**Laser-mapping robot vacuum and mop, with charging dock**

**Who and why**
- Flat owners with hard floors and short rugs who want daily cleaning without supervision.
- We sell online only. Each robot travels as a single parcel, and a return costs us most of its margin.

**Volume and price**
- 60,000 a year.
- Retail about €200; factory cost of robot and dock at most €75.

**Cleaning**
- Vacuums and mops in one pass, at 0.25 m/s or more.
- 5 kPa suction at full power.
- Holds at least 0.3 l of dust and 0.2 l of water.
- Reaches the wall on at least one side.
- No dripping while parked.

**Getting about**
- Body at most 355 mm across (loose bristles excluded) and 110 mm high, to pass under furniture.
- Turns on the spot within its own outline.
- Crosses 15 mm thresholds and stops at stairs.
- Senses furniture at 5 N or less.

**Power**
- 2 h per charge in the lowest mode; finds its dock and recharges within 8 h.
- The dock uses our stock 19 V adapter, with a 5.5 x 2.1 mm barrel plug.
- The dock stands against a wall, at most 140 mm wide, 130 mm deep and 85 mm high, plug excluded.

**Parcel, abuse and returns**
- Robot and dock together weigh at most 3.2 kg.
- Works after a 0.8 m drop in its carton.
- Withstands 100 N pushed back on the nose, and 100 N down on the highest point.
- Two-year warranty at one hour a day, about 700 h, in dust, hair and splashes.
- Owners can clean everything that collects hair, change the cloth and wash the filter without tools.

**Standards**
- Laser class 1 to IEC 60825-1.
- Battery shippable under UN 38.3.

**Design reasoning**

## What the brief asks of the machine

I assume 2.7 kg for the dry robot and 0.3 kg for dust and water: 3.0 kg, or 29 N. The hard cases are a 15 mm threshold, a full water tank behind the axle, 100 N on nose and top, and a parcel drop.

Two hours at a mean 18 W take 36 Wh, so a pack that may wear to 80% must start with 45. Four 18650 cells give 14.4 V x 3.2 Ah = 46 Wh, in a pack of 70 x 37 x 37 mm. That pack fixes much of the layout.

## Fitting it into a low disc

| Choice | Taken | Rejected, and why |
|---|---|---|
| Axle | On the body's centre, one caster ahead | Axle 40 mm further back: the nose sweeps a 400 mm circle |
| Dust and water | One cassette, drawn out of the tail | Tank under the belly: 0.2 l over about 24,000 mm² needs 8 mm plus two walls, so 12 mm more height, and a second part to seal |
| Water feed | Pump with check valves, and a sprung valve in the feed hose | Gravity drip: wets the floor when parked |
| Wheel travel | Gear case that is also the swing arm | Vertical slide: adds guides that dust can jam |
| Scanner | Turret on the deck | Below the deck: the body blocks its view |

The body is 320 mm across and 97 mm high. The laser looks out at 84 mm, between the deck at 80 and the turret's band at 88. Three pillars, 5.5 mm wide, each cross the laser and the camera in turn, and so hide about 57 degrees of the view.

The battery sits ahead of the axle, but a full tank would still put the centre of mass about 4 mm behind it. A steel bar of 124 x 20 x 20 mm, 0.39 kg, in the nose moves it to 10 mm ahead. That is dead weight, but cheap.

## Wheels that keep their grip while the mop presses

Each arm is 55.5 mm long and drops the wheel 27 mm. A spring pulls 8.8 N at a lever of 40.6 mm, which puts 8.8 x 40.6 / 55 = 6.5 N on the wheel. This is less than the wheel's share of the weight, so the body settles onto the cloth, which carries about 3 N dry and 6 N with a full tank. If an arm drops fully, a switch stops the wheels.

Three spur stages give 3.5 x 4 x 4 = 56:1. A 4,900 rpm motor then turns a 66 mm wheel at 87 rpm, or 0.30 m/s.

| Drive | Needed | Given |
|---|---|---|
| Wheel, each | Cloth drag 0.6 x 6 N plus 1 N rolling: 0.08 N m; threshold 13.4 N x 33 mm x 0.84 = 0.37 N m | 0.14 N m rated, 0.55 peak |
| Main roller | About 2 N at 19.5 mm: 0.04 N m, to be tested | 0.06 rated, 0.25 peak, 1,250 rpm |
| Side brush | About 0.3 N at 86 mm: 0.026 N m, to be tested | 0.03 rated, 0.12 peak, 150 rpm |
| Scanner | Bearing and belt drag, to be tested | 0.004 N m, 330 rpm |

The €75 limit decides for brushed motors throughout, except in the fan. One first gear serves all four gear trains, and one arm lid fits both sides. A 6800 ball bearing carries the loaded end of each wheel shaft and of the roller's output gear; their other ends run in plain bores. In a jam, 13.4 N of load and 0.55 / 0.033 = 17 N of pull make 21 N at the tread. The overhang raises that to 35 N at the wheel bearing, and the teeth add up to 7 N, against a static rating above 800 N.

## Getting dirt up

The roller floats on a pivoted deck, free to sink 2 degrees and lift 7. A silicone bellows joins it to the fixed bulkhead. Air passes through the cassette and its filter to a bought blower. Its 52 mm impeller at 32,000 rpm has a tip speed of 87 m/s; 0.55 x 1.2 x 87² gives 5 kPa.

One side brush sweeps to x = 170, 10 mm past the right flank. A second would add a motor and gear case for little gain, since the robot can follow walls on its right.

## Taking knocks

The bumper moves 4 mm. Its two springs and two switches resist with about 3 N at the 1 mm trip point. A full-speed hit carries ½ x 3 x 0.3² = 0.135 J, and the springs absorb only about a tenth of that. The bumper's strip therefore lands on the chassis's front wall, which spares the switches. Cam notches turn a push on a flank into travel at the nearer switch.

The turret stands on three screwed ears, and its feet rest on the scanner's base. If one pillar takes all 100 N, it sees 100 / (5.5 x 1.8) = 10 MPa, against about 40 for ABS. The 2.6 mm roof is less certain: as a plate it sinks 0.6 mm with a clamped edge and 1.4 mm with a free one, and the spinning head is 1.4 mm below.

In a 50 g parcel shock the steel bar pulls with 190 N. Two long screws hold it, each 12 mm deep in its boss: about 1 MPa on the threads in a straight pull. How far a sideways shock bends the bosses is still to be worked out.

## Materials and processes at 60,000 a year

A €20,000 mould adds €0.33 per robot in its first year, so nearly every housing is moulded and carries its own bosses, clips and bearing seats. Moulding asks for even walls of about 2 mm, draft of 0.6 degrees or more on the main walls, and gates on hidden or set-back faces.

| Pieces | Material | Process |
|---|---|---|
| Chassis, shells, bumper, wheel housings and hubs, brush deck, roller core, ducts, mop plate, dock | ABS | Injection moulded |
| Gear cases and lids | PA6-GF30, stiff at the shaft centres | Injection moulded |
| Gears | Acetal and PA6 in turn, greased | Injection moulded |
| Scanner base, rotor, hood | PC-ABS | Injection moulded |
| Cassette tub, top and covers; windows | PC | Injection moulded; tub and top welded |
| Latch, caster roller, roller cap, scanner pulley | Acetal | Injection moulded |
| Dust flap | PP | Injection moulded |
| Springs, caster stem | Stainless steel | Coiled; headed |
| Caster fork, side brush hub, roller ends | PA6 | Injection moulded |
| Tyres, roller blades | TPE | Overmoulded |
| Bellows, fill plug, side brush grip | Silicone | Pressed |
| Seals, cloth | Foam, felt, EPDM, fabric | Die-cut |
| Charging pads, dock contacts | Brass, phosphor bronze | Stamped, nickel plated |
| Nose weight | Mild steel | Sawn, drilled, zinc plated |
| Boards | FR4 | Etched, reflowed |

## Bought parts, leads and hoses

I buy the motors, blower, pump, filter, bearings and switches. The class 1 range module and the protected battery pack are also bought, so that their certificates come with them.

The main board lies across the front, above the battery, with plugs on its top and at both ends. Leads have slack at the arms and deck, and loops at the battery, scanner and keys, so each lifts out before it is unplugged. Coils and a light link serve the spinning head, so no cable twists. Two silicone hoses of 2.5 x 4.5 mm join the pump to tank and nozzle inside the cassette; the one to the nozzle is bought with its sprung valve inside.

## Building and servicing it

1. The chassis takes pads, stair sensors, caster and brush deck.
2. Wheel arms drop into half bores; their housings close over them and the springs are hooked on.
3. Side brush drive, weight, fan with ducts, main board and scanner follow from above.
4. The strip goes on, and the bumper slides over it from ahead.
5. The cassette slides in, then upper shell and cover close the top with six screws from below.
6. Battery, side brush and mop come last, from below.

The owner unclips the roller guard, filter lid and mop plate by hand, and pulls the caster roller out of its fork and the side brush off its shaft. The battery cover needs a screwdriver; the wheels come out only with their arms, once the robot is opened from above.

## Against the brief

| Target | Verdict |
|---|---|
| 60,000 a year | Met: moulding and stamping suit it |
| €75 cost, €200 retail | Not costed; served by brushed motors, shared gears and lids, one side brush |
| Vacuum and mop at 0.25 m/s | Met on hard floors: 0.30 m/s, both in one pass. Missed on short rugs, as nothing lifts the wet cloth off them: does the buyer want a lifting plate, or a map that keeps the robot off rugs? |
| 5 kPa | To be tested; at 40 W the fan alone empties the pack in 1.15 h |
| 0.3 l dust, 0.2 l water | Met: room for about 0.36 and 0.26 l |
| Wall on one side | Right side only: the bristles reach 10 mm past the flank; whether the robot keeps that close to a wall is to be tested |
| No drips | To be tested: a full tank stands higher than the hoses, and the pump's check valves open in that direction. The sprung valve in the feed hose opens at 3 kPa: it holds back the full tank's 0.6 (61 mm of water), and yields to the pump's 10 |
| 355 x 110 mm body | Met: 320 x 97 mm |
| Turns in its outline | Met by the body; the side brush's soft bristles sweep up to 51 mm outside it |
| 15 mm threshold | Missed with the mop plate on, as its front edge catches. With it off, torque suffices, but head on the grip doesn't: the edge meets the wheel 57 degrees up its tread, which takes friction of tan 57° = 1.5, and rubber gives about 1. The controller must cross at a slant, so that one wheel pushes while the other climbs; to be tested. The plate's front edge must slope up to the belly; the pull this takes is to be tested. Its shape is still to be worked out: cloth and plate are at least 4 mm thick, so below a belly at 8.5 mm their underside can rise only to 4.5 |
| Stops at stairs | Missed in reverse. Forward, to be tested: sensors lead the caster's contact by 19 mm, and stopping takes about 15. None looks behind the robot, so reversing near stairs is a risk. Two more sensors must look down over 15 mm behind the wheels' contact, which may cost some cloth. Their places and leads are still to be worked out: the cloth's front corners cover the floor there, and the speaker fills the chassis behind the right wheel. After reversing, the caster's contact lies 14 mm further forward, which cuts the front sensors' lead to 5. The controller therefore drives the first 100 mm at 0.08 m/s, in a slight curve: stopping then takes at most 15 x 0.08 / 0.3 = 4 mm, and a caster only 1 degree off dead centre swings round within 70 |
| Senses at 5 N | To be tested; 3 N at the nose before friction. Missed at the turret: an overhang 84 to 97 mm above the floor clears bumper and laser and strikes the cap, which needs a switch of its own |
| 2 h run | To be tested: at 23 W a new pack would last 2.0 h, and one worn to 80% only 1.6. In the lowest mode the controller therefore slows the fan and the main roller to a mean of 18 W: 46 x 0.8 / 18 = 2.0 h with the worn pack. How well it cleans at that power is to be tested too |
| Docks and charges in 8 h | To be tested; 3.2 Ah / 0.51 A = 6.3 h plus the final taper |
| 19 V adapter, 5.5 x 2.1 plug | Met |
| Dock 140 x 130 x 85 mm | Met: 123 x 114 x 76 mm |
| 3.2 kg | Estimated 2.8 kg, to be weighed |
| 0.8 m drop; 100 N on nose and top | To be tested; the turret roof is the weak spot: with a free edge it would touch the head, so it must grow thicker, upward, where 13 mm are free. The carton isn't drawn yet; its padding must keep the shock to 50 g |
| 700 h | To be tested in dust, hair and splashes; motor brushes are the main risk |
| Cleaning without tools | Met for roller, caster, filter, cloth and side brush; hair behind the wheels needs screws undone: missed there. A screwed side brush would miss too, so a silicone ring on its shaft holds it by friction: 3 MPa x 0.125 x 27 mm² x 0.6 = 6 N. A hand overcomes that, and a 50 g parcel shock pulls with only 1.6 N; the grip when wet is to be tested. Wheels that come off by hand need new wells and arms: does the buyer want them? |
| Class 1, UN 38.3 | To be certified with the bought units |

There is no wall sensor, so close wall following relies on scanner and bumper.

## Blind backwards, and caught on thresholds

The model that follows doesn't yet have the rear stair sensors, the sloped mop edge, the turret's switch and thicker roof, or wheels that come off by hand. All but the wheels hold up the release, the sensors first: 3 kg falling downstairs can hurt someone. The wheels and the rugs wait for the buyer's answer.

design.py (build123d, millimetres) builds the pieces and their assembly, and ends with product, the parts list, where each made piece names the folder of its shop programs. Its other words: bodies: what moves as one, the first standing still; joins: how the copies of a body hold; joints: a tree, each at 0 in the pose drawn; stops: copies that meet at the end of a range; couples: gears, screws, belts and cables; followers: pushed along until they touch; rolls: how it runs on the floor; springs: their two ends; cables: drawn only; order: each copy with the way it comes from, and how far; show: about six seconds of the product at work; along: threaded on before the wire is fixed; slings: cloth or cord fast to two bodies; bends: pressed aside as the other moves; yearly: how many are made in a year; spec: the ratings, loads, sizes and flows of such a product; drives: what moves each axis; tools: tool points with their payload. Part 1 of 4:

FILE: design.py
"""Round laser-mapping robot vacuum and mop at its dock. +y is forward, +x its right, z up."""

from math import acos, atan2, cos, degrees, dist, pi, radians, sin, sqrt, tan

from build123d import *


DRAFT, SHUT_OFF = 0.6, 3  # of walls; of edges along which one mould half shuts on the other
WALL = 2
CORNER_R, THIN_CORNER_R = WALL / 2, 0.8  # inside corners between walls
GATE_ROOM = 0.6  # between a gated face and its neighbour
PLAY = 0.2
ADD, CUT, SIDES = Mode.ADD, Mode.SUBTRACT, (1, -1)
UP, DOWN, RIGHT, LEFT, AHEAD, ASTERN = [0, 0, 1], [0, 0, -1], [1, 0, 0], [-1, 0, 0], [0, 1, 0], [0, -1, 0]


def polar(r, angle, centre=(0, 0)):
    return centre[0] + r * cos(radians(angle)), centre[1] + r * sin(radians(angle))


def both(*points):
    """The points, and their mirror images on the left."""
    return [(side * p[0], *p[1:]) for side in (1, -1) for p in points]


def slant(height, draft=DRAFT):
    """How far a drafted wall leans over that height."""
    return height * tan(radians(draft))


# Skin
BEAD_R, SKIN_R, SKIN_TOP_R = 160, 158.5, 157.4
SKIN_Z, LEDGE_Z, RIM_Z, DECK_Z, HEIGHT = 18, 77, 79, 80, 97
SKIN_WALL, SHOULDER_R, COVER_R = 2.2, 5, 150
INNER_DECK_R, BAY_ROOF_Z = 138, 65.3
SEAM_TOP_Y, SEAM_FOOT_Y, SEAM_STEP_Z = 1.5, -19.5, 36
GRILLE_TOP_Z, GRILLE_PITCH, GRILLE_SLOT = 62.5, 5.9, 2.4
GRILLE_ROWS = [(76.2, 70.8, 69.3, 62), (75.4, 67.6, 66, 58.8), (74.6, 64.7, 63, 56.7),
               (73.9, 62, 60.5, 54.9), (73.1, 65.3, 63.6, 57.7), (72.4, 67.9, 66.4, 59.9)]  # slot ends, degrees from the tail
TURRET_R, TURRET_BAND_Z, TURRET_RING_R, PILLAR_W = 34, 88, 36.5, 5.5
TURRET_ROOF, TURRET_FOOT_W = 2.6, 9
PILLAR_ANGLES = (90, 210, 330)
TURRET_EAR_Z, TURRET_EARS = 72.2, [polar(41, a) for a in (75, 195, 315)]
KEYS, KEY_D, KEY_BOARD_Z, KEY_SCREWS = both((10, 119)), 12, 72, both((27, 119))  # touch keys under the cover

BUMP, STRIP_TOP_Z, STRIP_CUP_Z, BUMPER_BOSS_Z = 4, 20.2, 21.8, 28.5
BUMPER_ANGLES = (12, 38, 66, 114, 142, 168)
BUMPER_SCREW_R = 152
BUMPER_SCREWS = [polar(BUMPER_SCREW_R, a) for a in BUMPER_ANGLES]
LOWER_PEGS, UPPER_PEGS, PEG_D = both((149, 10)), both((145.2, 14)), 2.8
# A push on a flank shifts it by SWAY, and its pegs cam that end back by 2.5: the nearer switch sees 1.6, the other 0.8.
SWAY, SWAY_CAM, STRIP_X = 2.1, 40, 154.8
BUMPER_SPRING_X, BUMPER_SPRING_Z, BUMPER_SEAT_Y = 61.8, 40, (131.2, 141.2)
BUMPER_SPRING = dict(wire=0.4, outer=6.5, active_coils=6, free_length=17, fitted_length=10)
# The switches trip after 1 of the bumper's travel; a full bump leaves 1.4 of their own.
BUMPER_SWITCH_X, BUMPER_SWITCH_Y, STRIKER_Y, BUMPER_SWITCH, BUMPER_SWITCH_TRAVEL = 48, 131, 136.4, (12.8, 5.8, 10), 5
SWITCH_PINS, SWITCH_PEGS = both((2.5, -8)), both((4.5, -2.5))  # from the middle of its face
WINDOW_X, WINDOW_Z = 38, (55, 68)

# Chassis
BELLY_Z, FLOOR_Z, FLAT_R, FRONT_WALL_R, FRONT_WALL_Z, BAY_WALL_Z, SKIRT_Y = 8.5, 11, 137, 141, 62, 62, -26
RAMP_R, RAMP_Z = 151.5, 17.2  # a step of 17 passes under the bumper and meets this ramp
REAR_TOWERS, FRONT_TOWERS, TOWER_Z = both((123, -80), (143, -22)), both((69, 117)), 64
CLIFF_R, CLIFF_ANGLES, CLIFF = 136, (22, 78, 102, 158), (7, 14, 12)  # the front pair leads the caster by 19; the robot stops in 15
CLIFF_SNAP = (CLIFF[1] / 2 + PLAY, 0, FLOOR_Z - 0.5, FLOOR_Z + CLIFF[2] + 0.1, 4.6)  # x, y, root, catch and width of their clips
PADS, PAD_SIZE, PAD_T, PAD_TAB = both((31, 113)), (16, 18), 0.4, 4
BATTERY_AT, BATTERY, BATTERY_ROOF_Z, BATTERY_LEDGE_Z = (-12, 72.5), (70, 37, 37), 50.6, 12.8
BATTERY_SCREWS = [(x, y) for x in (-40, 14) for y in (48.3, 96.7)]
ALCOVE_X, ALCOVE_Y, ALCOVE_Z, BATTERY_PLUG_AT, BATTERY_LEAD = (-30, 8), 35, 36, (-11, 42), (0, 51.5, 30)
# A full tank would put the centre of mass 4 behind the axle; with the weight it lies 10 ahead, and 23 when dry.
BALLAST, BALLAST_Y, BALLAST_Z, BALLAST_SCREW_X = (124, 20, 20), 105.5, 31.5, 19
SPEAKER_AT, SPEAKER_D, MAIN_SWITCH_AT, MAIN_SWITCH_Z, ROCKER = (113, -53), 20, (-80, 89), 14, (19, 13)
BOARD_Z, BOARD_T, BOARD_Y, BOARD_X = 55, 1.6, (69, 131), 66
BOARD_ROOF_SCREWS, BOARD_TOWER_SCREWS = [(-44, 87), (20, 87)], both((39.5, 119.5))
RECEIVERS = both((3.8, 127))  # for the dock's beams; a fin between them gives each its own side
TOP_SOCKETS = {"right wheel": (57, 101), "left wheel": (-57, 101), "roller": (60.5, 87.3), "side brush": (61, 94), "pads": (-33, 126.5), "right lift": (59, 107.5),
               "left lift": (-59, 107.5), "cliff 1": (52, 107.5), "cliff 2": (50, 118), "cliff 3": (-50, 118), "cliff 4": (-52, 107.5), "speaker": (54.3, 112.6),
               "bay": (47.5, 113), "keys": (-15, 97), "lidar": (44, 78), "lidar motor": (35, 80)}
EDGE_SOCKETS = {"battery": (BOARD_X, 77), "switch": (-BOARD_X, 75), "fan": (-BOARD_X, 90)}
KEY_SOCKET, DOCK_LANDS = (32, 110.5), {"socket": (22, -7), "right": (31, -9), "left": (-31, -9)}

# Gear cases share one stack of heights, from the motor's face to the lid
PLATE, CASE_Z, LID_Z, CASE_WALL = 2.2, 12, 14.2, 1.7
PLANE_A, PLANE_B, HUB_Z = (2.8, 6.8), (7.3, 11.3), (2.4, 11.8)
THRUST_D, END_PLAY = 4, 0.2  # bosses of case and lid that keep the gears' gated faces clear
PIN_D, PIN_L, MOTOR_FLAT = 2, 14, 0.4
SMALL_FACE, ROLLER_FACE = (2, 6.4, 17, 2), (2.3, 10, 16, 2.5)  # of a motor: shaft, boss, distance of the tapped holes, their thread
CRUSH = 0.1  # how far a crush rib stands into a bearing
PINION, SHIFT, MODULES = 12, 0.3, (0.5, 0.6, 0.8)
FIRST_TEETH, SECOND_TEETH, WHEEL_TEETH, SIDE_TEETH, IDLER_TEETH, ROLLER_TEETH = 42, 48, 48, 40, 32, 28
FIRST_SPAN = MODULES[0] * (PINION + FIRST_TEETH) / 2
SECOND_SPAN = MODULES[1] * (PINION + SECOND_TEETH) / 2
WHEEL_MOTOR, ROLLER_MOTOR, SIDE_MOTOR, LIDAR_MOTOR = (24.4, 31), (27.7, 38), (24.4, 18.4), (24.4, 12.3)
SMALL_BEARING, LIDAR_BEARING = (10, 12.9, 19, 5), (20, 23.8, 32, 7)  # 6800 and 6804: bore, inner ring, outside, width

# Wheels and arms
WHEEL_R, WHEEL_W, HALF_TRACK, RIM_R, LUGS = 33, 16, 120, 29, 24
ARM_L = FIRST_SPAN + SECOND_SPAN + MODULES[2] * (PINION + WHEEL_TEETH) / 2
ARM_X, ARM_TILT, ARM_RISE, ARM_DROP, ARM_NOSE_R, ARM_END_R = 95.2, 8, 1.2, 28, 15.5, 22.5
PIVOT_Y, PIVOT_Z = ARM_L * cos(radians(ARM_TILT)), WHEEL_R - ARM_L * sin(radians(ARM_TILT))
ARM_TRAIN = [(0, 0), (FIRST_SPAN, 0), (FIRST_SPAN + SECOND_SPAN, 0), (ARM_L, 0)]
ARM_SCREWS = [(x, side * y) for x, y in ((15, 14.4), (39, 17.5)) for side in (1, -1)]
SLEEVE_D, STUB_D, LUG_L, LUG_R, LUG_T = 27.6, 8, 41, 4.5, 3.5
AXLE_SEAT_Z, AXLE_END_Z, HEX_AF = 13.2, 26, 8
WELL_X, WELL_Y, WELL_NOSE = (91.2, 132.4), 39, (114.2, 74)
HOOD_X, WHEEL_HOOD_Z, ARM_HOOD_Z, LUG_STOP_Y = 108, 71, 59, 37.9
HOUSING_SCREWS, HOUSING_EAR = [(98, -43.6), (137, -6), (104, 78.6)], (7, 2.6)
SPRING_X, SPRING_EYE_Y, EYE_D, LIFT_SWITCH_X = ARM_X + LUG_T / 2, -8, 3, 105.6
LUG_Y, LUG_Z = polar(LUG_L, 90 - ARM_TILT, (PIVOT_Y, PIVOT_Z))
# Inside its hooks the spring is 65.7 long and pulls 8.8 N: 6.5 N at the wheel, and 3 N at full drop. That is less than the wheel's share,
# so the body sinks onto the mop, which stands 1.2 proud and carries 3 N dry, 6 N with a full tank. Without it the arms lie on their stops.
WHEEL_SPRING = dict(wire=0.7, outer=8.5, active_coils=19, free_length=28, fitted_length=round(LUG_Y - SPRING_EYE_Y - EYE_D, 1))
SWITCH, SWITCH_TRAVEL = (12.8, 5.8, 6.5), 1.9
LIFT_SWITCH_Y, LIFT_SWITCH_Z, WING_X = 41.5, ARM_HOOD_Z + SWITCH[0] / 2, 107.5  # the lug's wing presses it only at full drop

# Caster
CASTER_Y, CASTER_R, CASTER_ROOF_Z, CASTER_SLEEVE_Z, STEM_D, STEM_Z = 121, 16.6, 26, 38, 4, (17, 41)
TRAIL, CASTER_ROLLER_R, CASTER_ROLLER_W, CASTER_PIN, CHEEK_X = 7, 8, 13, (3, 18), 10.4
JAW_SLIT, JAW_ROOT_Z = (1.6, 1.2), 19  # the slit in each cheek: its widths at the foot and at the top

# Brush deck and roller
ROLLER_Y, ROLLER_R, ROLLER_X, ROLLER_L, CORE_D, CORE_HEX, CORE_HEX_R = -12, 19, -4, 146, 17.2, 10.4, 1.8
ROLLER_TIP_R, LIP_Y, LIP_Z = 19.5, -19, (0.1, 11)  # bristles and blades bend by 0.5 on the floor
HOOD_R, DECK_X, DECK_FOOT_Z, GUARD_Z = 23, (-83.5, 73.8), 6, 3.6
DECK_PIVOT, DECK_SINK, DECK_LIFT, DECK_ARM_X, DECK_STUB_D = (31, 17), 2, 7, 44, 5
CLAMP_X, CLAMP_TOP_Z, CLAMP_WEB = 50, 24.5, 1.5  # each cap is a bridge on two screws: 60 N on it make 16 MPa
CLAMP_SCREWS = [(0, DECK_PIVOT[0] + way * 7) for way in SIDES]
THROAT_X, THROAT_Z, THROAT_Y = 42, (24, 36), -38
# The folds hold 27 of wall for a span of 14 at full lift, and resist with about 0.5 N a mm.
BELLOWS_WALL, FOLD, BELLOWS_FLANGE, BELLOWS_LIP_Y = 0.65, (6, 4), (53.8, 48), -46.5
GUARD_FRONT_TABS, GUARD_REAR_TABS, CATCH_Z = (-25, 25), (-64, 58), 14
IDLER_AT = FIRST_SPAN + MODULES[1] * (PINION + IDLER_TEETH) / 2
ROLLER_SPAN, ROLLER_CASE_TILT = IDLER_AT + MODULES[1] * (IDLER_TEETH + ROLLER_TEETH) / 2, 40
ROLLER_TRAIN = [(0, 0), (FIRST_SPAN, 0), (IDLER_AT, 0), (ROLLER_SPAN, 0)]
ROLLER_CASE_SCREWS = [(-14.2, 0), (19.5, 13.2), (19.5, -13.2)]
DECK_BOSS_R, DECK_BOSS_TURN, SQUARE = 26.5, 45, 5.7

# Side brush, whose case lies lid down so that its own y runs backward
SIDE_BRUSH, SIDE_LID_Z, SIDE_HUB_Z, SIDE_REACH, SIDE_JOURNAL_D = (84, 93), 15, (3.4, 11.6), 86, 10  # it sweeps 10 past the flank
SIDE_SECOND = (-MODULES[2] * (PINION + SIDE_TEETH) / 2, 0)
SIDE_FIRST = (SIDE_SECOND[0] - SECOND_SPAN, 0)
SIDE_TRAIN = [polar(FIRST_SPAN, 100, SIDE_FIRST), SIDE_FIRST, SIDE_SECOND, (0, 0)]
SIDE_CASE_SCREWS, SIDE_EARS = [(-22.6, 22.4), (-11.5, -15.8), (-51.6, 5.7)], [(-39, -18), (23, 4), (-32, 30.5)]
BRUSH_GRIP, GRIP_BORE = (2.2, 5.4, 1.7), 5  # a soft ring on the shaft's end, which the hub is pushed onto: it holds with about 6 N

# Fan and ducts
FAN_AT, FAN_R, FAN_Z, FAN_FOOT_Z, FAN_INLET_D = (-52, 26), 33, (51.2, 64), 41.7, 24
FAN_FEET, FAN_POSTS, FAN_POST_Z = [(-69, 37.3), (-72, 20.5), (-30, 26)], [(-75.5, 26), (-25, 24)], 72
FAN_SPIGOT_D, FAN_SEAT_Z = 4.2, 40
FAN_OUTLET_X, FAN_OUTLET_Y, DUCT_WALL, DUCT_TOP_Z = (-85, -67), -10, 1.5, 75.8
AIR_X, AIR_Z, DUCT_FOOT = 38, (57, 63.2), (-116, -54)

# Lidar
LIDAR_Y, HEAD_R, HEAD_TOP_Z, SCAN_Z = 58, 31, 93, 84
LIDAR_BASE_Z, LIDAR_BEARING_Z, PLATTER_Z, BELT_Z = 64.5, 62, 72.3, 70.5
LIDAR_POSTS, LIDAR_MOTOR_AT = [(-41, 6), (-9, -36.5), (41, 0)], polar(50, -75)
PULLEY_R, HEAD_PULLEY_R, BELT_D = 5.5, 27.5, 1.5
HOOD_SCREWS, HOOD_SEAT_Z, MODULE_SCREWS, MODULE_Z = both((14, -11)), 88.6, both((17.5, -1)), 77
LIDAR_BOARD_Z, LIDAR_BOARD_SCREWS, OPTICS = 58, [(23, 4), (20, -21)], [(-12, 7), (10, 10)]

# Cassette and mop
BIN_X, BIN_R, BIN_FOOT_Z, BIN_SEAM_Z, BIN_TOP_Z, BIN_STEP = 113, 158.1, 8, 48, 65, 4
BIN_Y, BIN_NOSE_X, BIN_GAP, DUST_X, TANK_Y = -52, 88, 1.7, 87, -112  # room for 0.36 l of dust and 0.26 l of water
RAIL_X, RAIL_Y, SHOULDER_RAMP = BIN_X - BIN_STEP + 0.3, -111, (8, 3)  # its shoulders ride up a ramp onto rails 40 long
LID_SEAT_Z, TRAY, TRAY_Z = 63.2, (156, 53), 49.6
HUMP_X, HUMP_Z, BUTTON_X, RECESS_X, RECESS_Z, GRIP_X, GRIP_Z = 21.5, 70, 13, 20, 33, 24.5, 27.5
COLUMN_X, COLUMN_Y, LATCH_TRAVEL, HOOK_X, HOOK_Y, LATCH_SPRING_Y = 26, -140, 4, 9, (-154.95, -148.4), -146
FINGER_X, FINGER_Y, FINGER_Z = 11, -143.4, (50, 63.2)  # the niche that a fingertip pushes the button down by
LATCH_SPRING = dict(wire=0.4, outer=5, active_coils=10, free_length=22, fitted_length=15.2)  # 1.6 N, and 2.5 N pushed down
FILTER, FILTER_Y, FILL_AT, FILL_D = (TRAY[0] - 3, TRAY[1] - 3, 7), -80.6, (-55, -129), 12
# Both foam rings are squeezed sideways against the tray, by 30%, and so put no load on the lid.
FILTER_SEAL, LID_SEAL, SEAL_SQUEEZE = 4, 3, 0.3
FLAP_PIVOT, FLAP, FLAP_TILT, FLAP_OPEN, FORK_X = (-55.3, 41), (90, 19, 1.2), 2, 70, 47
PUMP_AT, PUMP, PUMP_PORT_X, CONTACT_X, CONTACT_Z = (95.1, -86), (12, 14, 42), 3.2, 104, 44
NOZZLE_AT, STRAINER_AT, STRAINER_D = (PUMP_AT[0] + PUMP_PORT_X, -105), (PUMP_AT[0] - PUMP_PORT_X, -105, 14.2), 6
PUMP_HATCH, PUMP_SCREWS, PUMP_BOSS_Z = (DUST_X, 111.2, -109, -78), [(106.8, -86), (106.8, -100)], 58
HOSE, HOSE_BEND_R, HOSE_BOW, BARB_D, NOZZLE_Z = (2.5, 4.5), 8.5, 2.6, 3.3, 24
LID_TAB, LID_CATCH_Z, LID_NOTCH, MOP_TAB, MOP_CATCH_Z = (89.4, -66), 53.5, (-113, -87), (103, -99), 16
MOP_X, MOP_Y, CLOTH_T, MOP_Z, MOP_NOTCH_X, MOP_NOTCH_R = 128, -43, 2, 2.6, 72, 154
TAB_W, LID_SNAP, MOP_SNAP = 10.3, (*LID_TAB, LID_SEAT_Z, LID_CATCH_Z + 0.05), (*MOP_TAB, MOP_Z + WALL, MOP_CATCH_Z - 0.05)  # x, y, root, catch
MOP_POST_ANGLE, MOP_POST_Z = -70.5, 11
TAPE, TAPE_YS = (140, 16), (-62, -130)

# Dock
DOCK_Y, DOCK, DOCK_BASE_Z, DOCK_LAMP, DOCK_DIMPLE = 191, (122, 41, 76), (1, 5), (20, 5), (0, 0)
DOCK_SCREWS, DOCK_BOARD_Z, DOCK_WINDOW, JACK_Z = both((38, 0)), 56, (30, 54, 68), 18
# Three diodes shine through a mask: the middle one through a slit, each outer one only to its own side.
BEAM_X, BEAM_Y, MASK_Y, SLIT, SIDE_BEAM_X = 10, 6.5, -12.6, 1.5, 22
PRONG_X, PRONG_Y, CONTACT_SCREW_Y, CONTACT_PEG_Y, CONTACT_W, CONTACT_T = (21, 43), -93, -50, -42, 8, 0.4
DOCK_FEET, DOCK_WIRE_Y, CONTACT_FREE = both((52, 8)), -4, 8

# Thread-forming screws: pilot hole, clearance hole, boss
BIG, SMALL = (2.3, 3.2, 6.2), (1.75, 2.5, 5)


# ---------------------------------------------------------------- sketches and features

def outline(*points, r=0):
    """A polygon with corners of radius r; a point's third number is its own radius."""
    with BuildSketch() as s:
        Polygon(*[p[:2] for p in points], align=None)
        for p in points:
            if radius := (p[2] if len(p) > 2 else r):
                fillet(s.vertices().sort_by_distance((p[0], p[1], 0))[0], radius)
    return s.sketch


def rect(x0, x1, y0, y1, r=0):
    with BuildSketch() as s:
        with Locations(((x0 + x1) / 2, (y0 + y1) / 2)):
            RectangleRounded(abs(x1 - x0), abs(y1 - y0), r) if r else Rectangle(abs(x1 - x0), abs(y1 - y0))
    return s.sketch


def rects(centres, width, depth, r=0):
    return [rect(x - width / 2, x + width / 2, y - depth / 2, y + depth / 2, r) for x, y in centres]


def discs(centres, d):
    with BuildSketch() as s:
        with Locations(*[tuple(c) for c in centres]):
            Circle(d / 2)
    return s.sketch


def disc(d, centre=(0, 0)):
    return discs([centre], d)


def hexagon(across_flats, r=0):
    with BuildSketch() as s:
        RegularPolygon(across_flats / 2, 6, major_radius=False)
        if r:
            fillet(s.vertices(), r)
    return s.sketch


def hull(*circles):
    """The taut outline round circles (x, y, r), which are given counter-clockwise."""
    pairs = list(zip(circles, circles[1:] + circles[:1]))
    normals = [degrees(atan2(b[1] - a[1], b[0] - a[0]) - acos((a[2] - b[2]) / dist(a[:2], b[:2]))) for a, b in pairs]
    with BuildSketch() as s:
        with BuildLine():
            for (a, b), before, after in zip(pairs, normals[-1:] + normals, normals):
                CenterArc(a[:2], a[2], before, (after - before) % 360)
                Line(polar(a[2], after, a), polar(b[2], after, b))
        make_face()
    return s.sketch


def slot(a, b, width):
    return hull((*a, width / 2), (*b, width / 2))


def bar(a, b, width):
    """A rib's outline from a to b."""
    side = degrees(atan2(b[1] - a[1], b[0] - a[0])) + 90
    return outline(*[polar(way * width / 2, side, end) for end, way in ((a, 1), (a, -1), (b, -1), (b, 1))])


def flipped(sketch):
    """A sketch of the right side, and its mirror image."""
    return [sketch, sketch.mirror(Plane.YZ)]


def inset(sketch, by):
    return Face(sketch.face().outer_wire().offset_2d(-by, kind=Kind.INTERSECTION))


def prism(sketches, start, end, draft=DRAFT, along="z"):
    """Sketches drawn out from start to end, shrinking by the draft. Along x they lie in (y, z), along y in (x, z)."""
    plane, way = {"z": (Plane.XY, 1), "x": (Plane.YZ, 1), "y": (Plane.XZ, -1)}[along]
    length, solids = way * (end - start), []
    for sketch in sketches if isinstance(sketches, list) else [sketches]:
        for face in sketch.faces():
            solid = Solid.extrude(face, (0, 0, length))
            if draft:
                sides = [f for f in solid.faces() if abs(f.normal_at().Z) < 0.01]
                solid = solid.draft(sides, Plane((0, 0, 0), z_dir=(0, 0, length)), draft)
            solids.append(plane.offset(way * start) * solid)
    return solids


def pad(sketches, start, end, draft=DRAFT, along="z", mode=ADD):
    add(prism(sketches, start, end, draft, along), mode=mode)


def pocket(sketches, mouth, bottom, draft=DRAFT, along="z"):
    pad(sketches, mouth, bottom, draft, along, CUT)


def at_level(edge, z):
    return all(abs((edge @ u).Z - z) < 0.001 for u in (0, 0.5, 1))


def rounded(room, mouth, r=CORNER_R):
    """A room with all its corners rounded but those of its mouth, which lies at that height."""
    room = room.solid()
    return room.fillet(r, [edge for edge in room.edges() if not at_level(edge, mouth)])


def round_pocket(sketches, mouth, bottom, r=CORNER_R):
    add([rounded(room, mouth, r) for room in prism(sketches, mouth, bottom)], mode=CUT)


def rooted(wall, floor, r=CORNER_R):
    """An upright wall from the floor's height on, with a fillet round its foot."""
    plate = prism(rect(-200, 200, -200, 200), floor - 2, floor, 0)[0]
    whole = (plate + wall).solid()
    return whole.fillet(r, [edge for edge in whole.edges() if at_level(edge, floor) and edge.length < 399]) - plate


def rooted_pad(sketches, floor, top, r=CORNER_R):
    add([rooted(wall, floor, r) for wall in prism(sketches, floor, top)])


def holes(centres, d, start, end, along="z"):
    pocket(discs(centres, d), start, end, 0, along)


def revolved(*profile):
    """The solid that a profile of (radius, z) points sweeps round z."""
    return Solid.revolve(Plane.XZ * outline(*profile).face(), 360, Axis.Z)


def turn(*profile, at=((0, 0),), mode=ADD):
    solid = revolved(*profile)
    add([Pos(x, y) * solid for x, y in at], mode=mode)


def pilots(centres, mouth, bottom, screw):
    """Pilot holes with a lead-in."""
    r, way = screw[0] / 2, 1 if bottom > mouth else -1
    turn((0, mouth), (r + 0.3, mouth), (r, mouth + 0.4 * way), (r - slant(abs(bottom - mouth)), bottom), (0, bottom), at=centres, mode=CUT)


def bosses(centres, root, top, screw, bottom=None):
    pad(discs(centres, screw[2] + slant(abs(top - root))), root, top)
    pilots(centres, top, root if bottom is None else bottom, screw)


def tower_foot(r, belly):
    """The start of a tower's profile; on the level floor it has a fillet."""
    if belly > BELLY_Z:
        return (0, belly + 1.5), (r, belly + 1.5)
    return (0, FLOOR_Z - 1), (r + CORNER_R + 0.2, FLOOR_Z - 1), (r + CORNER_R + 0.2, FLOOR_Z), (r, FLOOR_Z, CORNER_R)


def towers(centres, belly, top):
    """Hollow towers whose screws go up from below."""
    lean = slant(top - belly)
    turn(*tower_foot(4.8 + lean, belly), (4.8, top), (0, top), at=centres)
    turn((0, belly - 1), (3.2 + lean, belly - 1), (3.2, top - WALL), (BIG[1] / 2, top - WALL), (BIG[1] / 2, top + 1), (0, top + 1), at=centres, mode=CUT)


def posts(centres, belly, top, screw):
    """Tall bosses for screws from above, cored from below."""
    r, lean = screw[2] / 2, slant(top - belly)
    turn(*tower_foot(r + 0.3 + lean, belly), (r + 0.3, top), (0, top), at=centres)
    turn((0, belly - 1), (r - 1.2 + lean, belly - 1), (r - 1.1, top - 10), (0, top - 10), at=centres, mode=CUT)
    pilots(centres, top, top - 8.5, screw)


def ribbed_seat(at, d, mouth, bottom):
    """A drafted bore whose eight crush ribs grip a bearing of diameter d."""
    pocket(disc(d + 0.7, at), mouth, bottom, 1.5)
    way = 1 if mouth > bottom else -1
    rib = prism(outline((d / 2 - CRUSH, bottom), (d / 2 + 0.6, bottom), (d / 2 + 0.6, mouth), (d / 2 + 0.4, mouth), (d / 2 - CRUSH, mouth - 0.6 * way)), -0.5, 0.5, 0, "y")[0]
    add([Pos(*at) * Rot(0, 0, a) * rib for a in range(0, 360, 45)])


def ribbed_journal(d, root, end):
    """A drafted shaft whose eight crush ribs grip a bearing's bore d."""
    pad(disc(d - 0.3), root, end, 1)
    way = 1 if end > root else -1
    rib = prism(outline((d / 2 - 0.5, root), (d / 2 + CRUSH, root), (d / 2 + CRUSH, end - 0.6 * way), (d / 2 - 0.3, end), (d / 2 - 0.5, end)), -0.4, 0.4, 0, "y")[0]
    add([Rot(0, 0, a) * rib for a in range(0, 360, 45)])


def gear(teeth, module, shift):
    """Involute teeth of 20 degrees, one on +x, thinned for backlash."""
    pitch, pressure = module * teeth / 2, radians(20)
    base, tip, root = pitch * cos(pressure), pitch + module * (1 + shift), pitch - module * (1.25 - shift)

    def half(r):
        angle = acos(base / max(r, base))
        return degrees((pi / 2 + 2 * shift * tan(pressure) - 0.08) / teeth + tan(pressure) - pressure - tan(angle) + angle)

    low = max(root, base)
    flank = [low, (low + tip) / 2, tip]
    edges = []
    for k in range(teeth):
        middle, following = 360 * k / teeth, 360 * (k + 1) / teeth
        for side in (-1, 1):
            edges.append(Edge.make_three_point_arc(*[polar(r, middle + side * half(r)) for r in flank]))
            if low > root:
                edges.append(Edge.make_line(polar(root, middle + side * half(low)), polar(low, middle + side * half(low))))
        edges.append(Edge.make_line(polar(tip, middle - half(tip)), polar(tip, middle + half(tip))))
        edges.append(Edge.make_line(polar(root, middle + half(low)), polar(root, following - half(low))))
    return Face(Wire(edges))


# ---------------------------------------------------------------- skin

def seam_y(z):
    """Where the bumper ends at that height."""
    return SEAM_FOOT_Y + (SEAM_TOP_Y - SEAM_FOOT_Y) * (z - SKIN_Z) / (RIM_Z - SKIN_Z)


def skin_r(z):
    return SKIN_R + (SKIN_TOP_R - SKIN_R) * (z - SKIN_Z) / (RIM_Z - SKIN_Z)


def skin_ring():
    """The wall with its shoulder, and the ledge that runs in under the top cover."""
    turn((SKIN_R - SKIN_WALL, SKIN_Z), (SKIN_R, SKIN_Z), (SKIN_TOP_R, RIM_Z, SHOULDER_R), (138, RIM_Z),
         (138, LEDGE_Z - 1.3), (skin_r(74.6) - SKIN_WALL, 74.6, 2))


def behind_bumper():
    return outline((seam_y(0), 0), (seam_y(90), 90), (-200, 90), (-200, 0))


def ahead_of_wall():
    gap, step = BUMP + 0.4, 5
    return outline((seam_y(0) - gap - step, 0), (200, 0), (200, 90), (seam_y(90) - gap, 90), (seam_y(SEAM_STEP_Z) - gap, SEAM_STEP_Z),
                   (seam_y(SEAM_STEP_Z) - gap - step, SEAM_STEP_Z))


def bay_opening():
    side, top, notch, notch_top = BIN_X + 0.6, BIN_TOP_Z + 0.5, HUMP_X + 0.6, HUMP_Z + 0.5
    foot = side + slant(top)
    return outline((-foot, 0), (foot, 0), (side, top, 1.5), (notch + 0.1, top), (notch, notch_top), (-notch, notch_top), (-notch - 0.1, top), (-side, top, 1.5))


def make_upper_shell():
    """The white wall behind the bumper, with the inner deck that the top cover lies on."""
    under = LEDGE_Z - SKIN_WALL
    with BuildPart() as p:
        skin_ring()
        pocket(disc(2 * COVER_R + 1.2), RIM_Z + 1, LEDGE_Z)
        pocket(ahead_of_wall(), -170, 170, 0, "x")
        pocket(bay_opening(), -90, -170, 0, "y")
        slots = []
        for row, ends in enumerate(GRILLE_ROWS):
            z, ys = GRILLE_TOP_Z - row * GRILLE_PITCH, [-SKIN_R * cos(radians(a)) for a in ends]
            slots += [slot((a - GRILLE_SLOT / 2, z), (b + GRILLE_SLOT / 2, z), GRILLE_SLOT) for a, b in (ys[:2], ys[2:])]
        pocket(slots, -170, 170, 0, "x")

        # the deck, its ribs over the cassette, and cups for the cover's screws
        pad(disc(2 * INNER_DECK_R - 0.4) + (disc(2 * COVER_R - 8) & rect(-170, 170, -170, -6)), under, LEDGE_Z, 0)
        ribs = [rect(x - 0.7, x + 0.7, -sqrt(136 ** 2 - x ** 2), -56) for x in (-90, -60, -30, 30, 60, 90)]
        pad(rect(-104, 104, -56.7, -55.3) + rect(-104, 104, -87.7, -86.3) + rect(-68, 68, -116.7, -115.3), under, BAY_ROOF_Z + 1)
        lead_in = revolved((128, BAY_ROOF_Z), (138, BAY_ROOF_Z), (138, BAY_ROOF_Z + 2.5))
        add([rib - lead_in for rib in prism(ribs, under, BAY_ROOF_Z)])
        over_switches = both((LIFT_SWITCH_X, LIFT_SWITCH_Y - SWITCH[2] / 2))
        pad(rects(over_switches, 1.4, 6) + rects(over_switches, 6, 1.4), under, ARM_HOOD_Z + SWITCH[0] + 0.1)  # they keep the lift switches in their nests
        pad((disc(2 * INNER_DECK_R - 2.4) - disc(2 * INNER_DECK_R - 5.2)) & rect(-170, 170, -50, 108), under, 70)
        pad(discs(REAR_TOWERS + FRONT_TOWERS, 10.6), LEDGE_Z, TOWER_Z)
        pocket(discs(REAR_TOWERS + FRONT_TOWERS, 7.2), LEDGE_Z, TOWER_Z + WALL)
        holes(REAR_TOWERS + FRONT_TOWERS, BIG[1], TOWER_Z, LEDGE_Z)
        pocket(inset(inlet_plan(), -1.2) + discs(FAN_POSTS, 9) + disc(93, (0, LIDAR_Y)) + rect(-34, 52, 80, 131, 4), under, LEDGE_Z, 0)
    return p.part


def peg_hooks(pegs):
    """Notches that hold the bumper against its springs. Each is open inward, and its outer flank is a cam."""
    r, cam = PEG_D / 2 + 0.05, radians(SWAY_CAM)
    notch = [(-12, -r), (r * (1 - sin(cam)) / cos(cam), -r), (r + SWAY, ((r + SWAY) * cos(cam) - r) / sin(cam)), (r + SWAY, r + BUMP + 0.5, 1), (-12, r + BUMP + 0.5)]
    return [outline(*[(x + (u if x > 0 else -u), y + v, *radius) for u, v, *radius in notch]) for x, y in pegs]


def bumper_room(r, centre=(0, 0)):
    """What a round part of the body sweeps in the bumper, as that gives way."""
    cammed = SWAY / tan(radians(SWAY_CAM))
    return hull(*[(centre[0] + u, centre[1] + v, r) for u, v in ((SWAY, 0), (SWAY, cammed), (0, BUMP), (-SWAY, cammed), (-SWAY, 0))])


def make_bumper():
    with BuildPart() as p:
        skin_ring()
        bead = revolved((SKIN_R - 1, SKIN_Z), (BEAD_R, SKIN_Z), (BEAD_R - 0.1, 23, 4), (SKIN_R - 1, 28))
        add(bead & prism(outline((-165, 8), (-156, -12), (156, -12), (165, 8), (165, 170), (-165, 170)), 0, 30, 0)[0])
        pocket(bumper_room(COVER_R + 0.3), RIM_Z + 1, LEDGE_Z)
        pocket(disc(282.6, (0, BUMP)), RIM_Z, 70, 0)
        pocket(behind_bumper(), -170, 170, 0, "x")
        pad([bar(polar(BUMPER_SCREW_R, a), polar(SKIN_R - 1.5, a), 1.4) for a in BUMPER_ANGLES], BUMPER_BOSS_Z, STRIP_CUP_Z)
        bosses(BUMPER_SCREWS, BUMPER_BOSS_Z, STRIP_CUP_Z, SMALL, BUMPER_BOSS_Z - 1.3)
        pocket(peg_hooks(UPPER_PEGS), RIM_Z, 72, 0)
        room = revolved((0, 0), (skin_r(0) - 1, 0), (skin_r(76) - 1, 76), (0, 76))
        strikers = prism([rect(x - 1.2, x + 1.2, STRIKER_Y - slant(17), 156) for x, _ in both((BUMPER_SWITCH_X, 0))], 76, 54)
        seats = prism(discs(both((BUMPER_SPRING_X, BUMPER_SPRING_Z)), 7.4), 150, BUMPER_SEAT_Y[1], along="y")
        add([s & room for s in strikers])
        fillet([edge for edge in p.edges(Select.NEW) if edge.length > 5], THIN_CORNER_R)
        add([s & room for s in seats])
        pad(discs(both((BUMPER_SPRING_X, BUMPER_SPRING_Z)), 5.4), BUMPER_SEAT_Y[1], BUMPER_SEAT_Y[1] - 1.5, 25, "y")  # cones that find the springs
        holes(both((BUMPER_SPRING_X, BUMPER_SPRING_Z)), 3, 130, BUMPER_SEAT_Y[1] + 1.5, "y")
        pocket(rect(-WINDOW_X, WINDOW_X, *WINDOW_Z, 4), 140, 170, 0, "y")  # for the dock's beacon
    return p.part


def make_bumper_window():
    def band(outer, inner):
        return revolved(*[(skin_r(z) - depth, z) for z, depth in ((50, inner), (50, outer), (72, outer), (72, inner))])

    with BuildPart() as p:
        add(band(SKIN_WALL, SKIN_WALL + 1.2) & prism(rect(-WINDOW_X - 2, WINDOW_X + 2, WINDOW_Z[0] - 2, WINDOW_Z[1] + 2, 5), 140, 170, 0, "y")[0])
        add(band(0, SKIN_WALL + 0.5) & prism(rect(-WINDOW_X + 0.1, WINDOW_X - 0.1, WINDOW_Z[0] + 0.1, WINDOW_Z[1] - 0.1, 3.9), 140, 170, 0, "y")[0])
    return p.part


STRIP_GATE_AT = (0, 152)  # a pad for the strip's gate, with nothing above it


def make_bumper_strip():
    """It lies inside the bumper's foot, which slides onto it from ahead until their noses touch. It passes a knock on to the chassis's front wall."""
    end = LOWER_PEGS[0][1] - 7
    with BuildPart() as p:
        pad(disc(2 * (skin_r(STRIP_TOP_Z) - SKIN_WALL - PLAY), (0, PLAY)) & rect(-STRIP_X, STRIP_X, end, 170), SKIN_Z, STRIP_TOP_Z, 0)
        pad([discs(BUMPER_SCREWS, 7.4), disc(4, STRIP_GATE_AT), *flipped(rect(STRIP_X - 2.2, STRIP_X, end, end + 17))], STRIP_TOP_Z, STRIP_CUP_Z, 0)
        pocket([bumper_room(FRONT_WALL_R + 2.6), bumper_room(20, SIDE_BRUSH), *peg_hooks(LOWER_PEGS)], SKIN_Z, STRIP_CUP_Z, 0)
        holes(BUMPER_SCREWS, 4.8, SKIN_Z, SKIN_Z + WALL)
        holes(BUMPER_SCREWS, SMALL[1], SKIN_Z, STRIP_CUP_Z)
    return p.part


def make_top_cover():
    under = DECK_Z - SKIN_WALL
    with BuildPart() as p:
        turn((0, under), (COVER_R - 2, under), (COVER_R - 1.8, LEDGE_Z + 0.3), (COVER_R, LEDGE_Z + 0.3), (COVER_R - 0.1, DECK_Z, 2), (0, DECK_Z))
        pad([disc(272.4) - disc(270) - discs(FRONT_TOWERS, 9), (disc(178.4) - disc(176)) & rect(-100, 100, -100, 20)], under, LEDGE_Z, 0)  # ribs, bosses and pegs
        bosses(REAR_TOWERS + FRONT_TOWERS, under, TOWER_Z + WALL, BIG, under - 0.2)
        bosses([(x, y + LIDAR_Y) for x, y in TURRET_EARS], under, TURRET_EAR_Z + WALL, SMALL, under + 1.4)
        bosses(KEY_SCREWS, under, KEY_BOARD_Z + BOARD_T, SMALL, under + 1.3)
        pad(discs(UPPER_PEGS, PEG_D), under, 74.5)
        holes([(0, LIDAR_Y)], 2 * TURRET_RING_R + 0.5, under, DECK_Z)
    return p.part


def make_turret_cap():
    inner, foot = TURRET_R - 1.8, TURRET_R + slant(TURRET_BAND_Z - DECK_Z, SHUT_OFF)
    with BuildPart() as p:
        turn((0, HEIGHT - TURRET_ROOF), (inner - 0.1, HEIGHT - TURRET_ROOF, 1.5), (inner, TURRET_BAND_Z), (TURRET_R, TURRET_BAND_Z), (TURRET_R - 0.1, HEIGHT, 3), (0, HEIGHT))
        turn((foot + 0.2, TURRET_EAR_Z), (TURRET_RING_R + 0.1, TURRET_EAR_Z), (TURRET_RING_R, DECK_Z), (foot + 0.1, DECK_Z))
        ring = revolved((inner + 0.15, DECK_Z - 2), (TURRET_R + 1, DECK_Z - 2), (TURRET_R + 0.95, DECK_Z), (foot, DECK_Z), (TURRET_R, TURRET_BAND_Z), (inner, TURRET_BAND_Z))
        add([ring & s for s in prism([bar(polar(28, a), polar(40, a), PILLAR_W) for a in PILLAR_ANGLES], TURRET_BAND_Z + 1, DECK_Z - 3)])
        pad([hull((x * 0.8, y * 0.8, 7.5), (x, y, 3.5)) - disc(2 * TURRET_R + 2) for x, y in TURRET_EARS], TURRET_EAR_Z, TURRET_EAR_Z + WALL, 0)
        holes(TURRET_EARS, SMALL[1], TURRET_EAR_Z, DECK_Z)
        feet = (disc(2 * TURRET_RING_R) - disc(2 * foot + 0.6)) & rect(-50, 50, -TURRET_FOOT_W / 2, TURRET_FOOT_W / 2)
        pad(feet, TURRET_EAR_Z, LIDAR_BASE_Z + WALL)  # they take a push on the turret to the scanner's posts
    return p.part


def baffles():
    """The walls between the dock's three beams, and the mask ahead of them."""
    half = 0.75
    right = rect(BEAM_X / 2 - half, BEAM_X / 2 + half, MASK_Y, 13) + rect(SLIT / 2, BEAM_X, MASK_Y - half, MASK_Y + half)
    return flipped(right) + flipped(rect(SIDE_BEAM_X, DOCK_WINDOW[0] + 2, MASK_Y - half, MASK_Y + half))


def make_dock_shell():
    width, depth, height = DOCK
    foot, end = DOCK_BASE_Z[1], width / 2 - depth / 2
    half, low, high = DOCK_WINDOW
    with BuildPart() as p:
        pad(slot((-end, 0), (end, 0), depth), foot, height, 1)
        fillet(p.edges().group_by(Axis.Z)[-1], 1.5)
        pocket(slot((-end, 0), (end, 0), depth - 7.5), height, height - 0.5, 10)
        pocket(slot((-end, 0), (end, 0), depth - 2 * WALL) & rect(-width, width / 2 - 3.3, -depth, depth), foot, height - 2.5, 1)
        fillet([edge for edge in p.edges() if at_level(edge, height - 2.5)], CORNER_R)
        bosses(DOCK_SCREWS, height - 2.5, DOCK_BOARD_Z + BOARD_T, BIG, height - 3)
        pocket(rect(-half, half, low, high, 3), -depth, -12, 0, "y")
        pad(baffles(), height - 2.5, DOCK_BOARD_Z + BOARD_T + 0.3)
        pocket(disc(11, (0, JACK_Z)), width / 2 + 1, width / 2 - 1, 0, "x")
        holes([(0, JACK_Z)], 8.2, width / 2 - 5, width / 2, "x")
        holes([DOCK_LAMP], 3.1, height - 3, height)
        pocket(disc(3, DOCK_DIMPLE), height - 0.5, height - 1, 10)
    return p.part


def make_dock_window():
    half, low, high = DOCK_WINDOW
    up = (high - low) / 2
    with BuildPart() as p:
        pad(rect(-half - 2, half + 2, -up - 2, up + 2, 4), 0, -1.2, 0)
        pad(rect(-half + 0.1, half - 0.1, -up + 0.1, up - 0.1, 2.9), 0, WALL, 1)
    return p.part


def make_dock_base():  # its prongs lie under the robot
    width, depth, _ = DOCK
    end, (low, top) = width / 2 - depth / 2, DOCK_BASE_Z
    under, x = top - 1.8, PADS[0][0]

    def plan(by):
        return slot((-end, 0), (end, 0), depth - 2 * by) + [rect(s * (PRONG_X[0] + by), s * (PRONG_X[1] - by), PRONG_Y + by, 0, 5 - by) for s in (1, -1)]

    with BuildPart() as p:
        pad(plan(0), low, top)
        pocket(plan(1.6), low, under, 0)
        pad(discs(DOCK_FEET, 8.4), under, low, 0)
        pad(rects(both((sum(PRONG_X) / 2, PRONG_Y + 0.85)), 11, 1.3), low, 0, 3)  # toes under the prongs
        pad(discs(both((x, CONTACT_PEG_Y)), 2), under, low + 0.5, 0)
        pad([rect(-30, 30, s * 17.1, s * 18.3) for s in (1, -1)], top, top + 2.5, 0)
        lean = slant(DOCK_BOARD_Z - top)
        turn((0, under), (4.8 + lean, under), (4.8, DOCK_BOARD_Z), (0, DOCK_BOARD_Z), at=DOCK_SCREWS)
        pocket(discs(DOCK_SCREWS, 6.4 + 2 * lean), under, DOCK_BOARD_Z - WALL)
        holes(DOCK_SCREWS, BIG[1], top, DOCK_BOARD_Z)
        pad(discs(both((x, CONTACT_SCREW_Y)), SMALL[2]), top, 9.8)
        pilots(both((x, CONTACT_SCREW_Y)), under, 9.8, SMALL)
        pocket(rects(both((x, -77.5)), CONTACT_W + 1.5, 21, 1), top, under, 0)
        holes(both((x, DOCK_WIRE_Y)), 4, under, top)
    return p.part


# ---------------------------------------------------------------- cassette and mop

def cassette_plan(by=0, step=0):
    """The cassette seen from above, smaller all round by `by`, and by `step` more at its sides and tail."""
    side, nose, front = BIN_X - by - step, BIN_NOSE_X - by * tan(pi / 8), BIN_Y - by
    corner = front - (side - nose)
    return outline((-nose, front), (-side, corner), (-side, -170), (side, -170), (side, corner), (nose, front)) & disc(2 * (BIN_R - by - step))


def partitions():
    """Walls round the dust chamber and the latch, which keep the water in."""
    t = 1.7
    walls = rect(-BIN_X, BIN_X, TANK_Y - t / 2, TANK_Y + t / 2) + [rect(x - t / 2, x + t / 2, TANK_Y, BIN_Y) for x in (-DUST_X, DUST_X)]
    column = rect(-COLUMN_X - t / 2, COLUMN_X + t / 2, -170, COLUMN_Y + t / 2) - rect(-COLUMN_X + t / 2, COLUMN_X - t / 2, -171, COLUMN_Y - t / 2)
    return walls, column


def contact_place():
    """On the cassette's right front corner; its x runs along that face, its y out of it."""
    return Pos(CONTACT_X, BIN_Y - (CONTACT_X - BIN_NOSE_X), CONTACT_Z) * Rot(0, 0, -45)


def contact_flare():
    """The notch that wedges the contact block leans more at its outer edge, which lies under the block's flange."""
    low, high, half = -4, 10, 6.1
    wide = half + slant(high - low, SHUT_OFF)
    return contact_place() * prism(outline((-half, low), (half, low), (wide, high), (-wide, high)), -0.6, 60, 0, "y")[0]


def tray_plan(by=0):
    """The filter's tray about its own middle, smaller all round by `by`."""
    return rect(by - TRAY[0] / 2, TRAY[0] / 2 - by, by - TRAY[1] / 2, TRAY[1] / 2 - by, max(4 - by, 1))


def flap_place():
    """Its x runs along its pivot, its y up it, its z to the rear."""
    return Pos(0, *FLAP_PIVOT) * Rot(90 - FLAP_TILT, 0, 0)

def make_bin_tub():
    floor = BIN_FOOT_Z + WALL
    run, rise = SHOULDER_RAMP
    tip = BIN_Y - (BIN_X - BIN_STEP - BIN_NOSE_X)
    ramp = outline((tip - run, SKIN_Z), (tip, SKIN_Z + rise), (0, SKIN_Z + rise), (0, 0), (tip - run, 0))
    with BuildPart() as p:
        pad(cassette_plan(), BIN_SEAM_Z, SKIN_Z)
        pocket(ramp, -BIN_X, BIN_X, 0, "x")
        pad(cassette_plan(0, BIN_STEP), BIN_SEAM_Z, BIN_FOOT_Z)
        rooms = [cassette_plan(WALL) - partitions(), cassette_plan(WALL, BIN_STEP) - partitions()]
        latch_room = rect(-COLUMN_X, COLUMN_X, -170, COLUMN_Y)
        over_ramp = prism(Pos(0, WALL) * ramp, -BIN_X, BIN_X, 0, "x")[0]
        over_shoulder = [face for face in (rooms[0] - latch_room).faces() if face.bounding_box().max.X > DUST_X or face.bounding_box().min.X < -DUST_X]
        add([rounded(room, BIN_SEAM_Z) - over_ramp for room in prism(over_shoulder, BIN_SEAM_Z, SKIN_Z + WALL)], mode=CUT)
        round_pocket(rooms[1] - latch_room, BIN_SEAM_Z, floor)
        pocket(rooms[1] & rect(DUST_X, STRAINER_AT[0] + 4.5, TANK_Y, TANK_Y + 3), BIN_SEAM_Z, floor)  # this corner stays square for the strainer's flange
        round_pocket(rooms[0] & latch_room, BIN_SEAM_Z, RECESS_Z)
        pocket(rect(-RECESS_X, RECESS_X, -170, -151), BIN_SEAM_Z, RECESS_Z)
        pocket(rect(-GRIP_X - 0.5, GRIP_X + 0.5, -170, COLUMN_Y - 1), BIN_FOOT_Z, GRIP_Z + 0.3)
        round_pocket(rect(-GRIP_X, GRIP_X, -153.5, COLUMN_Y - 1.4), GRIP_Z, RECESS_Z - WALL)
        rooted_pad(rect(-COLUMN_X + 0.2, COLUMN_X - 0.2, -151.2, -149.6), RECESS_Z, BIN_SEAM_Z - LATCH_TRAVEL + 0.2, THIN_CORNER_R)  # stops the latch
        pad(disc(3.8, (0, LATCH_SPRING_Y)), RECESS_Z, RECESS_Z + 5, 3)

        # the dirt port, with a leaning seat for its flap and two forks for the flap's pivots
        (y, z), (width, length, thickness) = FLAP_PIVOT, FLAP
        seat = [(y + thickness / 2 - (z - level) * tan(radians(FLAP_TILT)), level) for level in (THROAT_Z[1] + 2, z - length)]
        side_view = outline((BIN_Y - 1.5, seat[0][1]), *seat, (seat[1][0] - slant(12), floor), (BIN_Y - 1.5, floor))
        add(rooted(prism(side_view, -60, 60, 0, "x")[0] & prism(rect(-FORK_X, FORK_X, -70, -40), floor, z)[0], floor, THIN_CORNER_R))
        pad(rects(both((FORK_X, y - 0.6)), 2.6, 5.2), floor, z + 3)
        pocket(slot((y, z), (y, z + 5), PIN_D + 0.3), -FORK_X - 2, FORK_X + 2, 0, "x")
        pocket(rect(-THROAT_X, THROAT_X, *THROAT_Z, 3), BIN_Y + 1, BIN_Y - 5, 0, "y")

        # catches for the mop plate; the pump's seat and nozzle; a hole for the strainer, and one ahead of it that drains the pump's room
        x, y = MOP_TAB
        pad(rects(both((x - 1, y)), 1.6, 14), floor, MOP_CATCH_Z)
        pocket(rects(both((x + 1.4, y)), 3.2, 10.6), BIN_FOOT_Z, floor, 0)
        x, y = PUMP_AT
        pad(rects([(x + 2.4, y + s * (PUMP[1] / 2 + 1.16)) for s in SIDES], 1.4, 2.4), floor, MOP_CATCH_Z, 0)  # crush ribs
        pad(rects([(x + PUMP[0] / 2 + 1.16, y + v) for v in (-3.5, 3.5)], 2.4, 1.4), floor, MOP_CATCH_Z, 0)
        pad([rect(DUST_X, x - PUMP[0] / 2 + 0.04, y + v - 0.7, y + v + 0.7) for v in (-3.5, 3.5)], floor, floor + 2, 0)
        pad(disc(BARB_D + 0.3, NOZZLE_AT), floor, NOZZLE_Z)
        pocket(disc(1.8, NOZZLE_AT), BIN_FOOT_Z, NOZZLE_Z)
        holes([STRAINER_AT[::2]], STRAINER_D, TANK_Y - 2, TANK_Y + 2, "y")
        holes([STRAINER_AT[::2]], STRAINER_D + 0.1, BIN_Y - 14, BIN_Y, "y")
        add([contact_place() * prism(rect(-6.02, 6.02, -4, 1), 4, -4)[0], contact_flare()], mode=CUT)
    return p.part


def make_dust_flap():
    """The air swings it open. Its weight lies behind its pivots and shuts it, so that dust stays in the bin."""
    width, length, thickness = FLAP
    with BuildPart() as p:
        pad(rect(-width / 2, width / 2, -length, 0.6, 1), -thickness / 2, thickness / 2, 0)
        pad(rect(2 - width / 2, width / 2 - 2, 1 - length, 2 - length), thickness / 2, 3.5)
        for side in SIDES:
            pad(disc(PIN_D), side * (width / 2 - 1.5), side * (FORK_X + 2), 0, "x")
    return p.part


def make_bin_top():
    """The ridge on its rim that melts in welding isn't drawn"""
    at, deck = Pos(0, FILTER_Y), LID_SEAT_Z - WALL
    with BuildPart() as p:
        pad(cassette_plan(), BIN_SEAM_Z, BIN_TOP_Z)
        pad(cassette_plan(slant(BIN_TOP_Z - BIN_SEAM_Z)) & rect(-HUMP_X, HUMP_X, -170, COLUMN_Y + 1), BIN_TOP_Z, HUMP_Z)
        pocket(rect(-BIN_X - 1, BIN_X + 1, TANK_Y + 1.5, 0), BIN_TOP_Z, LID_SEAT_Z, 0)
        rooms = cassette_plan(WALL) - partitions() - rect(-TRAY[0] / 2 - 1.5, TRAY[0] / 2 + 1.5, FILTER_Y - TRAY[1] / 2 - 1.5, 0)
        latch_room, tank, *front_rooms = rooms.faces().sort_by(Axis.Y)
        *dry_rooms, pump_room = ShapeList(front_rooms).sort_by(Axis.X)
        round_pocket(dry_rooms, BIN_SEAM_Z, deck)
        pocket(pump_room, BIN_SEAM_Z, deck)
        round_pocket(tank, BIN_SEAM_Z, BIN_TOP_Z - WALL)
        pocket(latch_room, BIN_SEAM_Z, BIN_TOP_Z - WALL)
        round_pocket(cassette_plan(WALL + 0.3) & rect(-HUMP_X + WALL, HUMP_X - WALL, -170, COLUMN_Y - 1.2), BIN_TOP_Z - WALL, HUMP_Z - WALL)
        round_pocket(at * tray_plan(), LID_SEAT_Z, TRAY_Z, 0.5)  # a small radius, as the filter's seal lies in this corner
        pocket(at * tray_plan(4.5), TRAY_Z, BIN_SEAM_Z, 0)
        pocket(rect(-AIR_X, AIR_X, BIN_Y - 4, BIN_Y + 1), LID_SEAT_Z, AIR_Z[0])
        pad(rects(both((FORK_X, FLAP_PIVOT[0])), 1.8, PIN_D), BIN_SEAM_Z, FLAP_PIVOT[1] + PIN_D / 2 + 0.3, 1)  # they keep the flap in its forks
        pocket(rect(-BUTTON_X - 0.4, BUTTON_X + 0.4, -170, -154), BIN_SEAM_Z, BIN_TOP_Z)
        pocket(rect(-HOOK_X - PLAY, HOOK_X + PLAY, HOOK_Y[0] - 0.15, HOOK_Y[1] + 0.1), HUMP_Z, HUMP_Z - WALL - CORNER_R, 0)
        pad(rects(both((LID_TAB[0] - 1.3, LID_TAB[1])), 2.2, 12), deck, LID_CATCH_Z)  # the lid's catches, and a notch to lift it by
        pocket(rects(both((LID_TAB[0] + 1.4, LID_TAB[1])), 3.2, 10.6), LID_SEAT_Z, deck, 0)
        pocket(disc(18, LID_NOTCH), LID_SEAT_Z, 55, SHUT_OFF)
        pad(slot(FILL_AT, (FILL_AT[0] + 20, FILL_AT[1]), 13.4), BIN_TOP_Z - 1, 61.5, 0)
        turn((0, BIN_TOP_Z - 1), (10.8, BIN_TOP_Z - 1), (10.7, 61.5), (7.8, 61.5), (7.7, 58), (0, 58), at=[FILL_AT])
        turn((0, BIN_TOP_Z), (9.2, BIN_TOP_Z), (9.1, 63.4), (FILL_D / 2, 63.4), (FILL_D / 2 - 0.1, 58), (0, 58), at=[FILL_AT], mode=CUT)
        pocket(slot(FILL_AT, (FILL_AT[0] + 20, FILL_AT[1]), 10), BIN_TOP_Z, 63.4, 0)  # room for the plug's tab and a fingertip

        # the hatch that pump, hoses and strainer come out by, and the bosses for its cover
        pocket(rect(*PUMP_HATCH, 2), LID_SEAT_Z, deck, 0)
        pad([disc(SMALL[2] + 0.2, (x, y)) + rect(x, BIN_X - 1, y - 1, y + 1) for x, y in PUMP_SCREWS], PUMP_BOSS_Z, BIN_SEAM_Z)
        pilots(PUMP_SCREWS, PUMP_BOSS_Z, PUMP_BOSS_Z - 7, SMALL)
        keys = both((BIN_X - WALL - 0.9, PUMP_SCREWS[1][1]))
        pad(rects(keys[1:], 2.6, 1.6) + rects(both((40, TANK_Y - 1.55)), 1.6, 2.6), LID_SEAT_Z, BIN_SEAM_Z)  # keys that locate it for welding
        pad(rects(keys, 1.5, 1.2) + rects(both((40, TANK_Y - 1.8)), 1.2, 1.5), BIN_SEAM_Z, BIN_SEAM_Z - 2, 3)
    return p.part


def make_pump_cover():
    under, top = LID_SEAT_Z - WALL, LID_SEAT_Z - PLAY
    with BuildPart() as p:
        pad(inset(rect(*PUMP_HATCH, 2), PLAY) & rect(PUMP_HATCH[0] + GATE_ROOM, BIN_X, -170, 0), under, top, 0)
        pad(discs(PUMP_SCREWS, 7.4), under, PUMP_BOSS_Z)
        pocket(discs(PUMP_SCREWS, 4.8), top, PUMP_BOSS_Z + 1.5)
        holes(PUMP_SCREWS, SMALL[1], PUMP_BOSS_Z, top)
        pad(rects([(PUMP_AT[0], PUMP_AT[1] - 4.2)], 8, 1.4), under, BIN_FOOT_Z + WALL + PUMP[2] + PLAY)  # keeps the pump down
    return p.part


def barbed(root, catch, thickness=1.4, ramp=0.7):
    """A tab's section as (outward, z). Its barb of 0.8 points inward; a ramp under it lets it be pulled off again."""
    way = 1 if catch > root else -1
    crest, tip = catch + ramp * way, catch + (ramp + 3) * way
    return [(0, root), (thickness, root), (thickness - 0.15, tip), (0.4, tip), (-0.8, crest + 0.5 * way), (-0.8, crest), (-0.11, catch)]


def tab_taper(x, y, root, catch, width, outward, end):
    """What bounds a tab at x, and the window under its barb, from behind its wall to `end` past the catch. The width is the root's."""
    way, side, behind = 1 if catch > root else -1, 1 if x > 0 else -1, 4
    inward, half = 1 + slant(abs(catch - root) + behind, SHUT_OFF), width / 2 + slant(behind, SHUT_OFF)
    taper = prism(rect(x - side * inward, x + side * 4, y - half, y + half), root - way * behind, catch + way * end, SHUT_OFF)[0]
    return taper & prism(rect(x - side * 5, x + side * outward, y - width, y + width), -50, 150, 0)[0]


def snap_tabs(x, y, root, catch, width=TAB_W, **more):
    """A pair of tabs at either side."""
    section = barbed(root, catch, **more)
    return [prism(outline(*[(side * (x + u), z) for u, z in section]), y - width, y + width, 0, "y")[0] & tab_taper(side * x, y, root, catch, width, 2, 5) for side in SIDES]
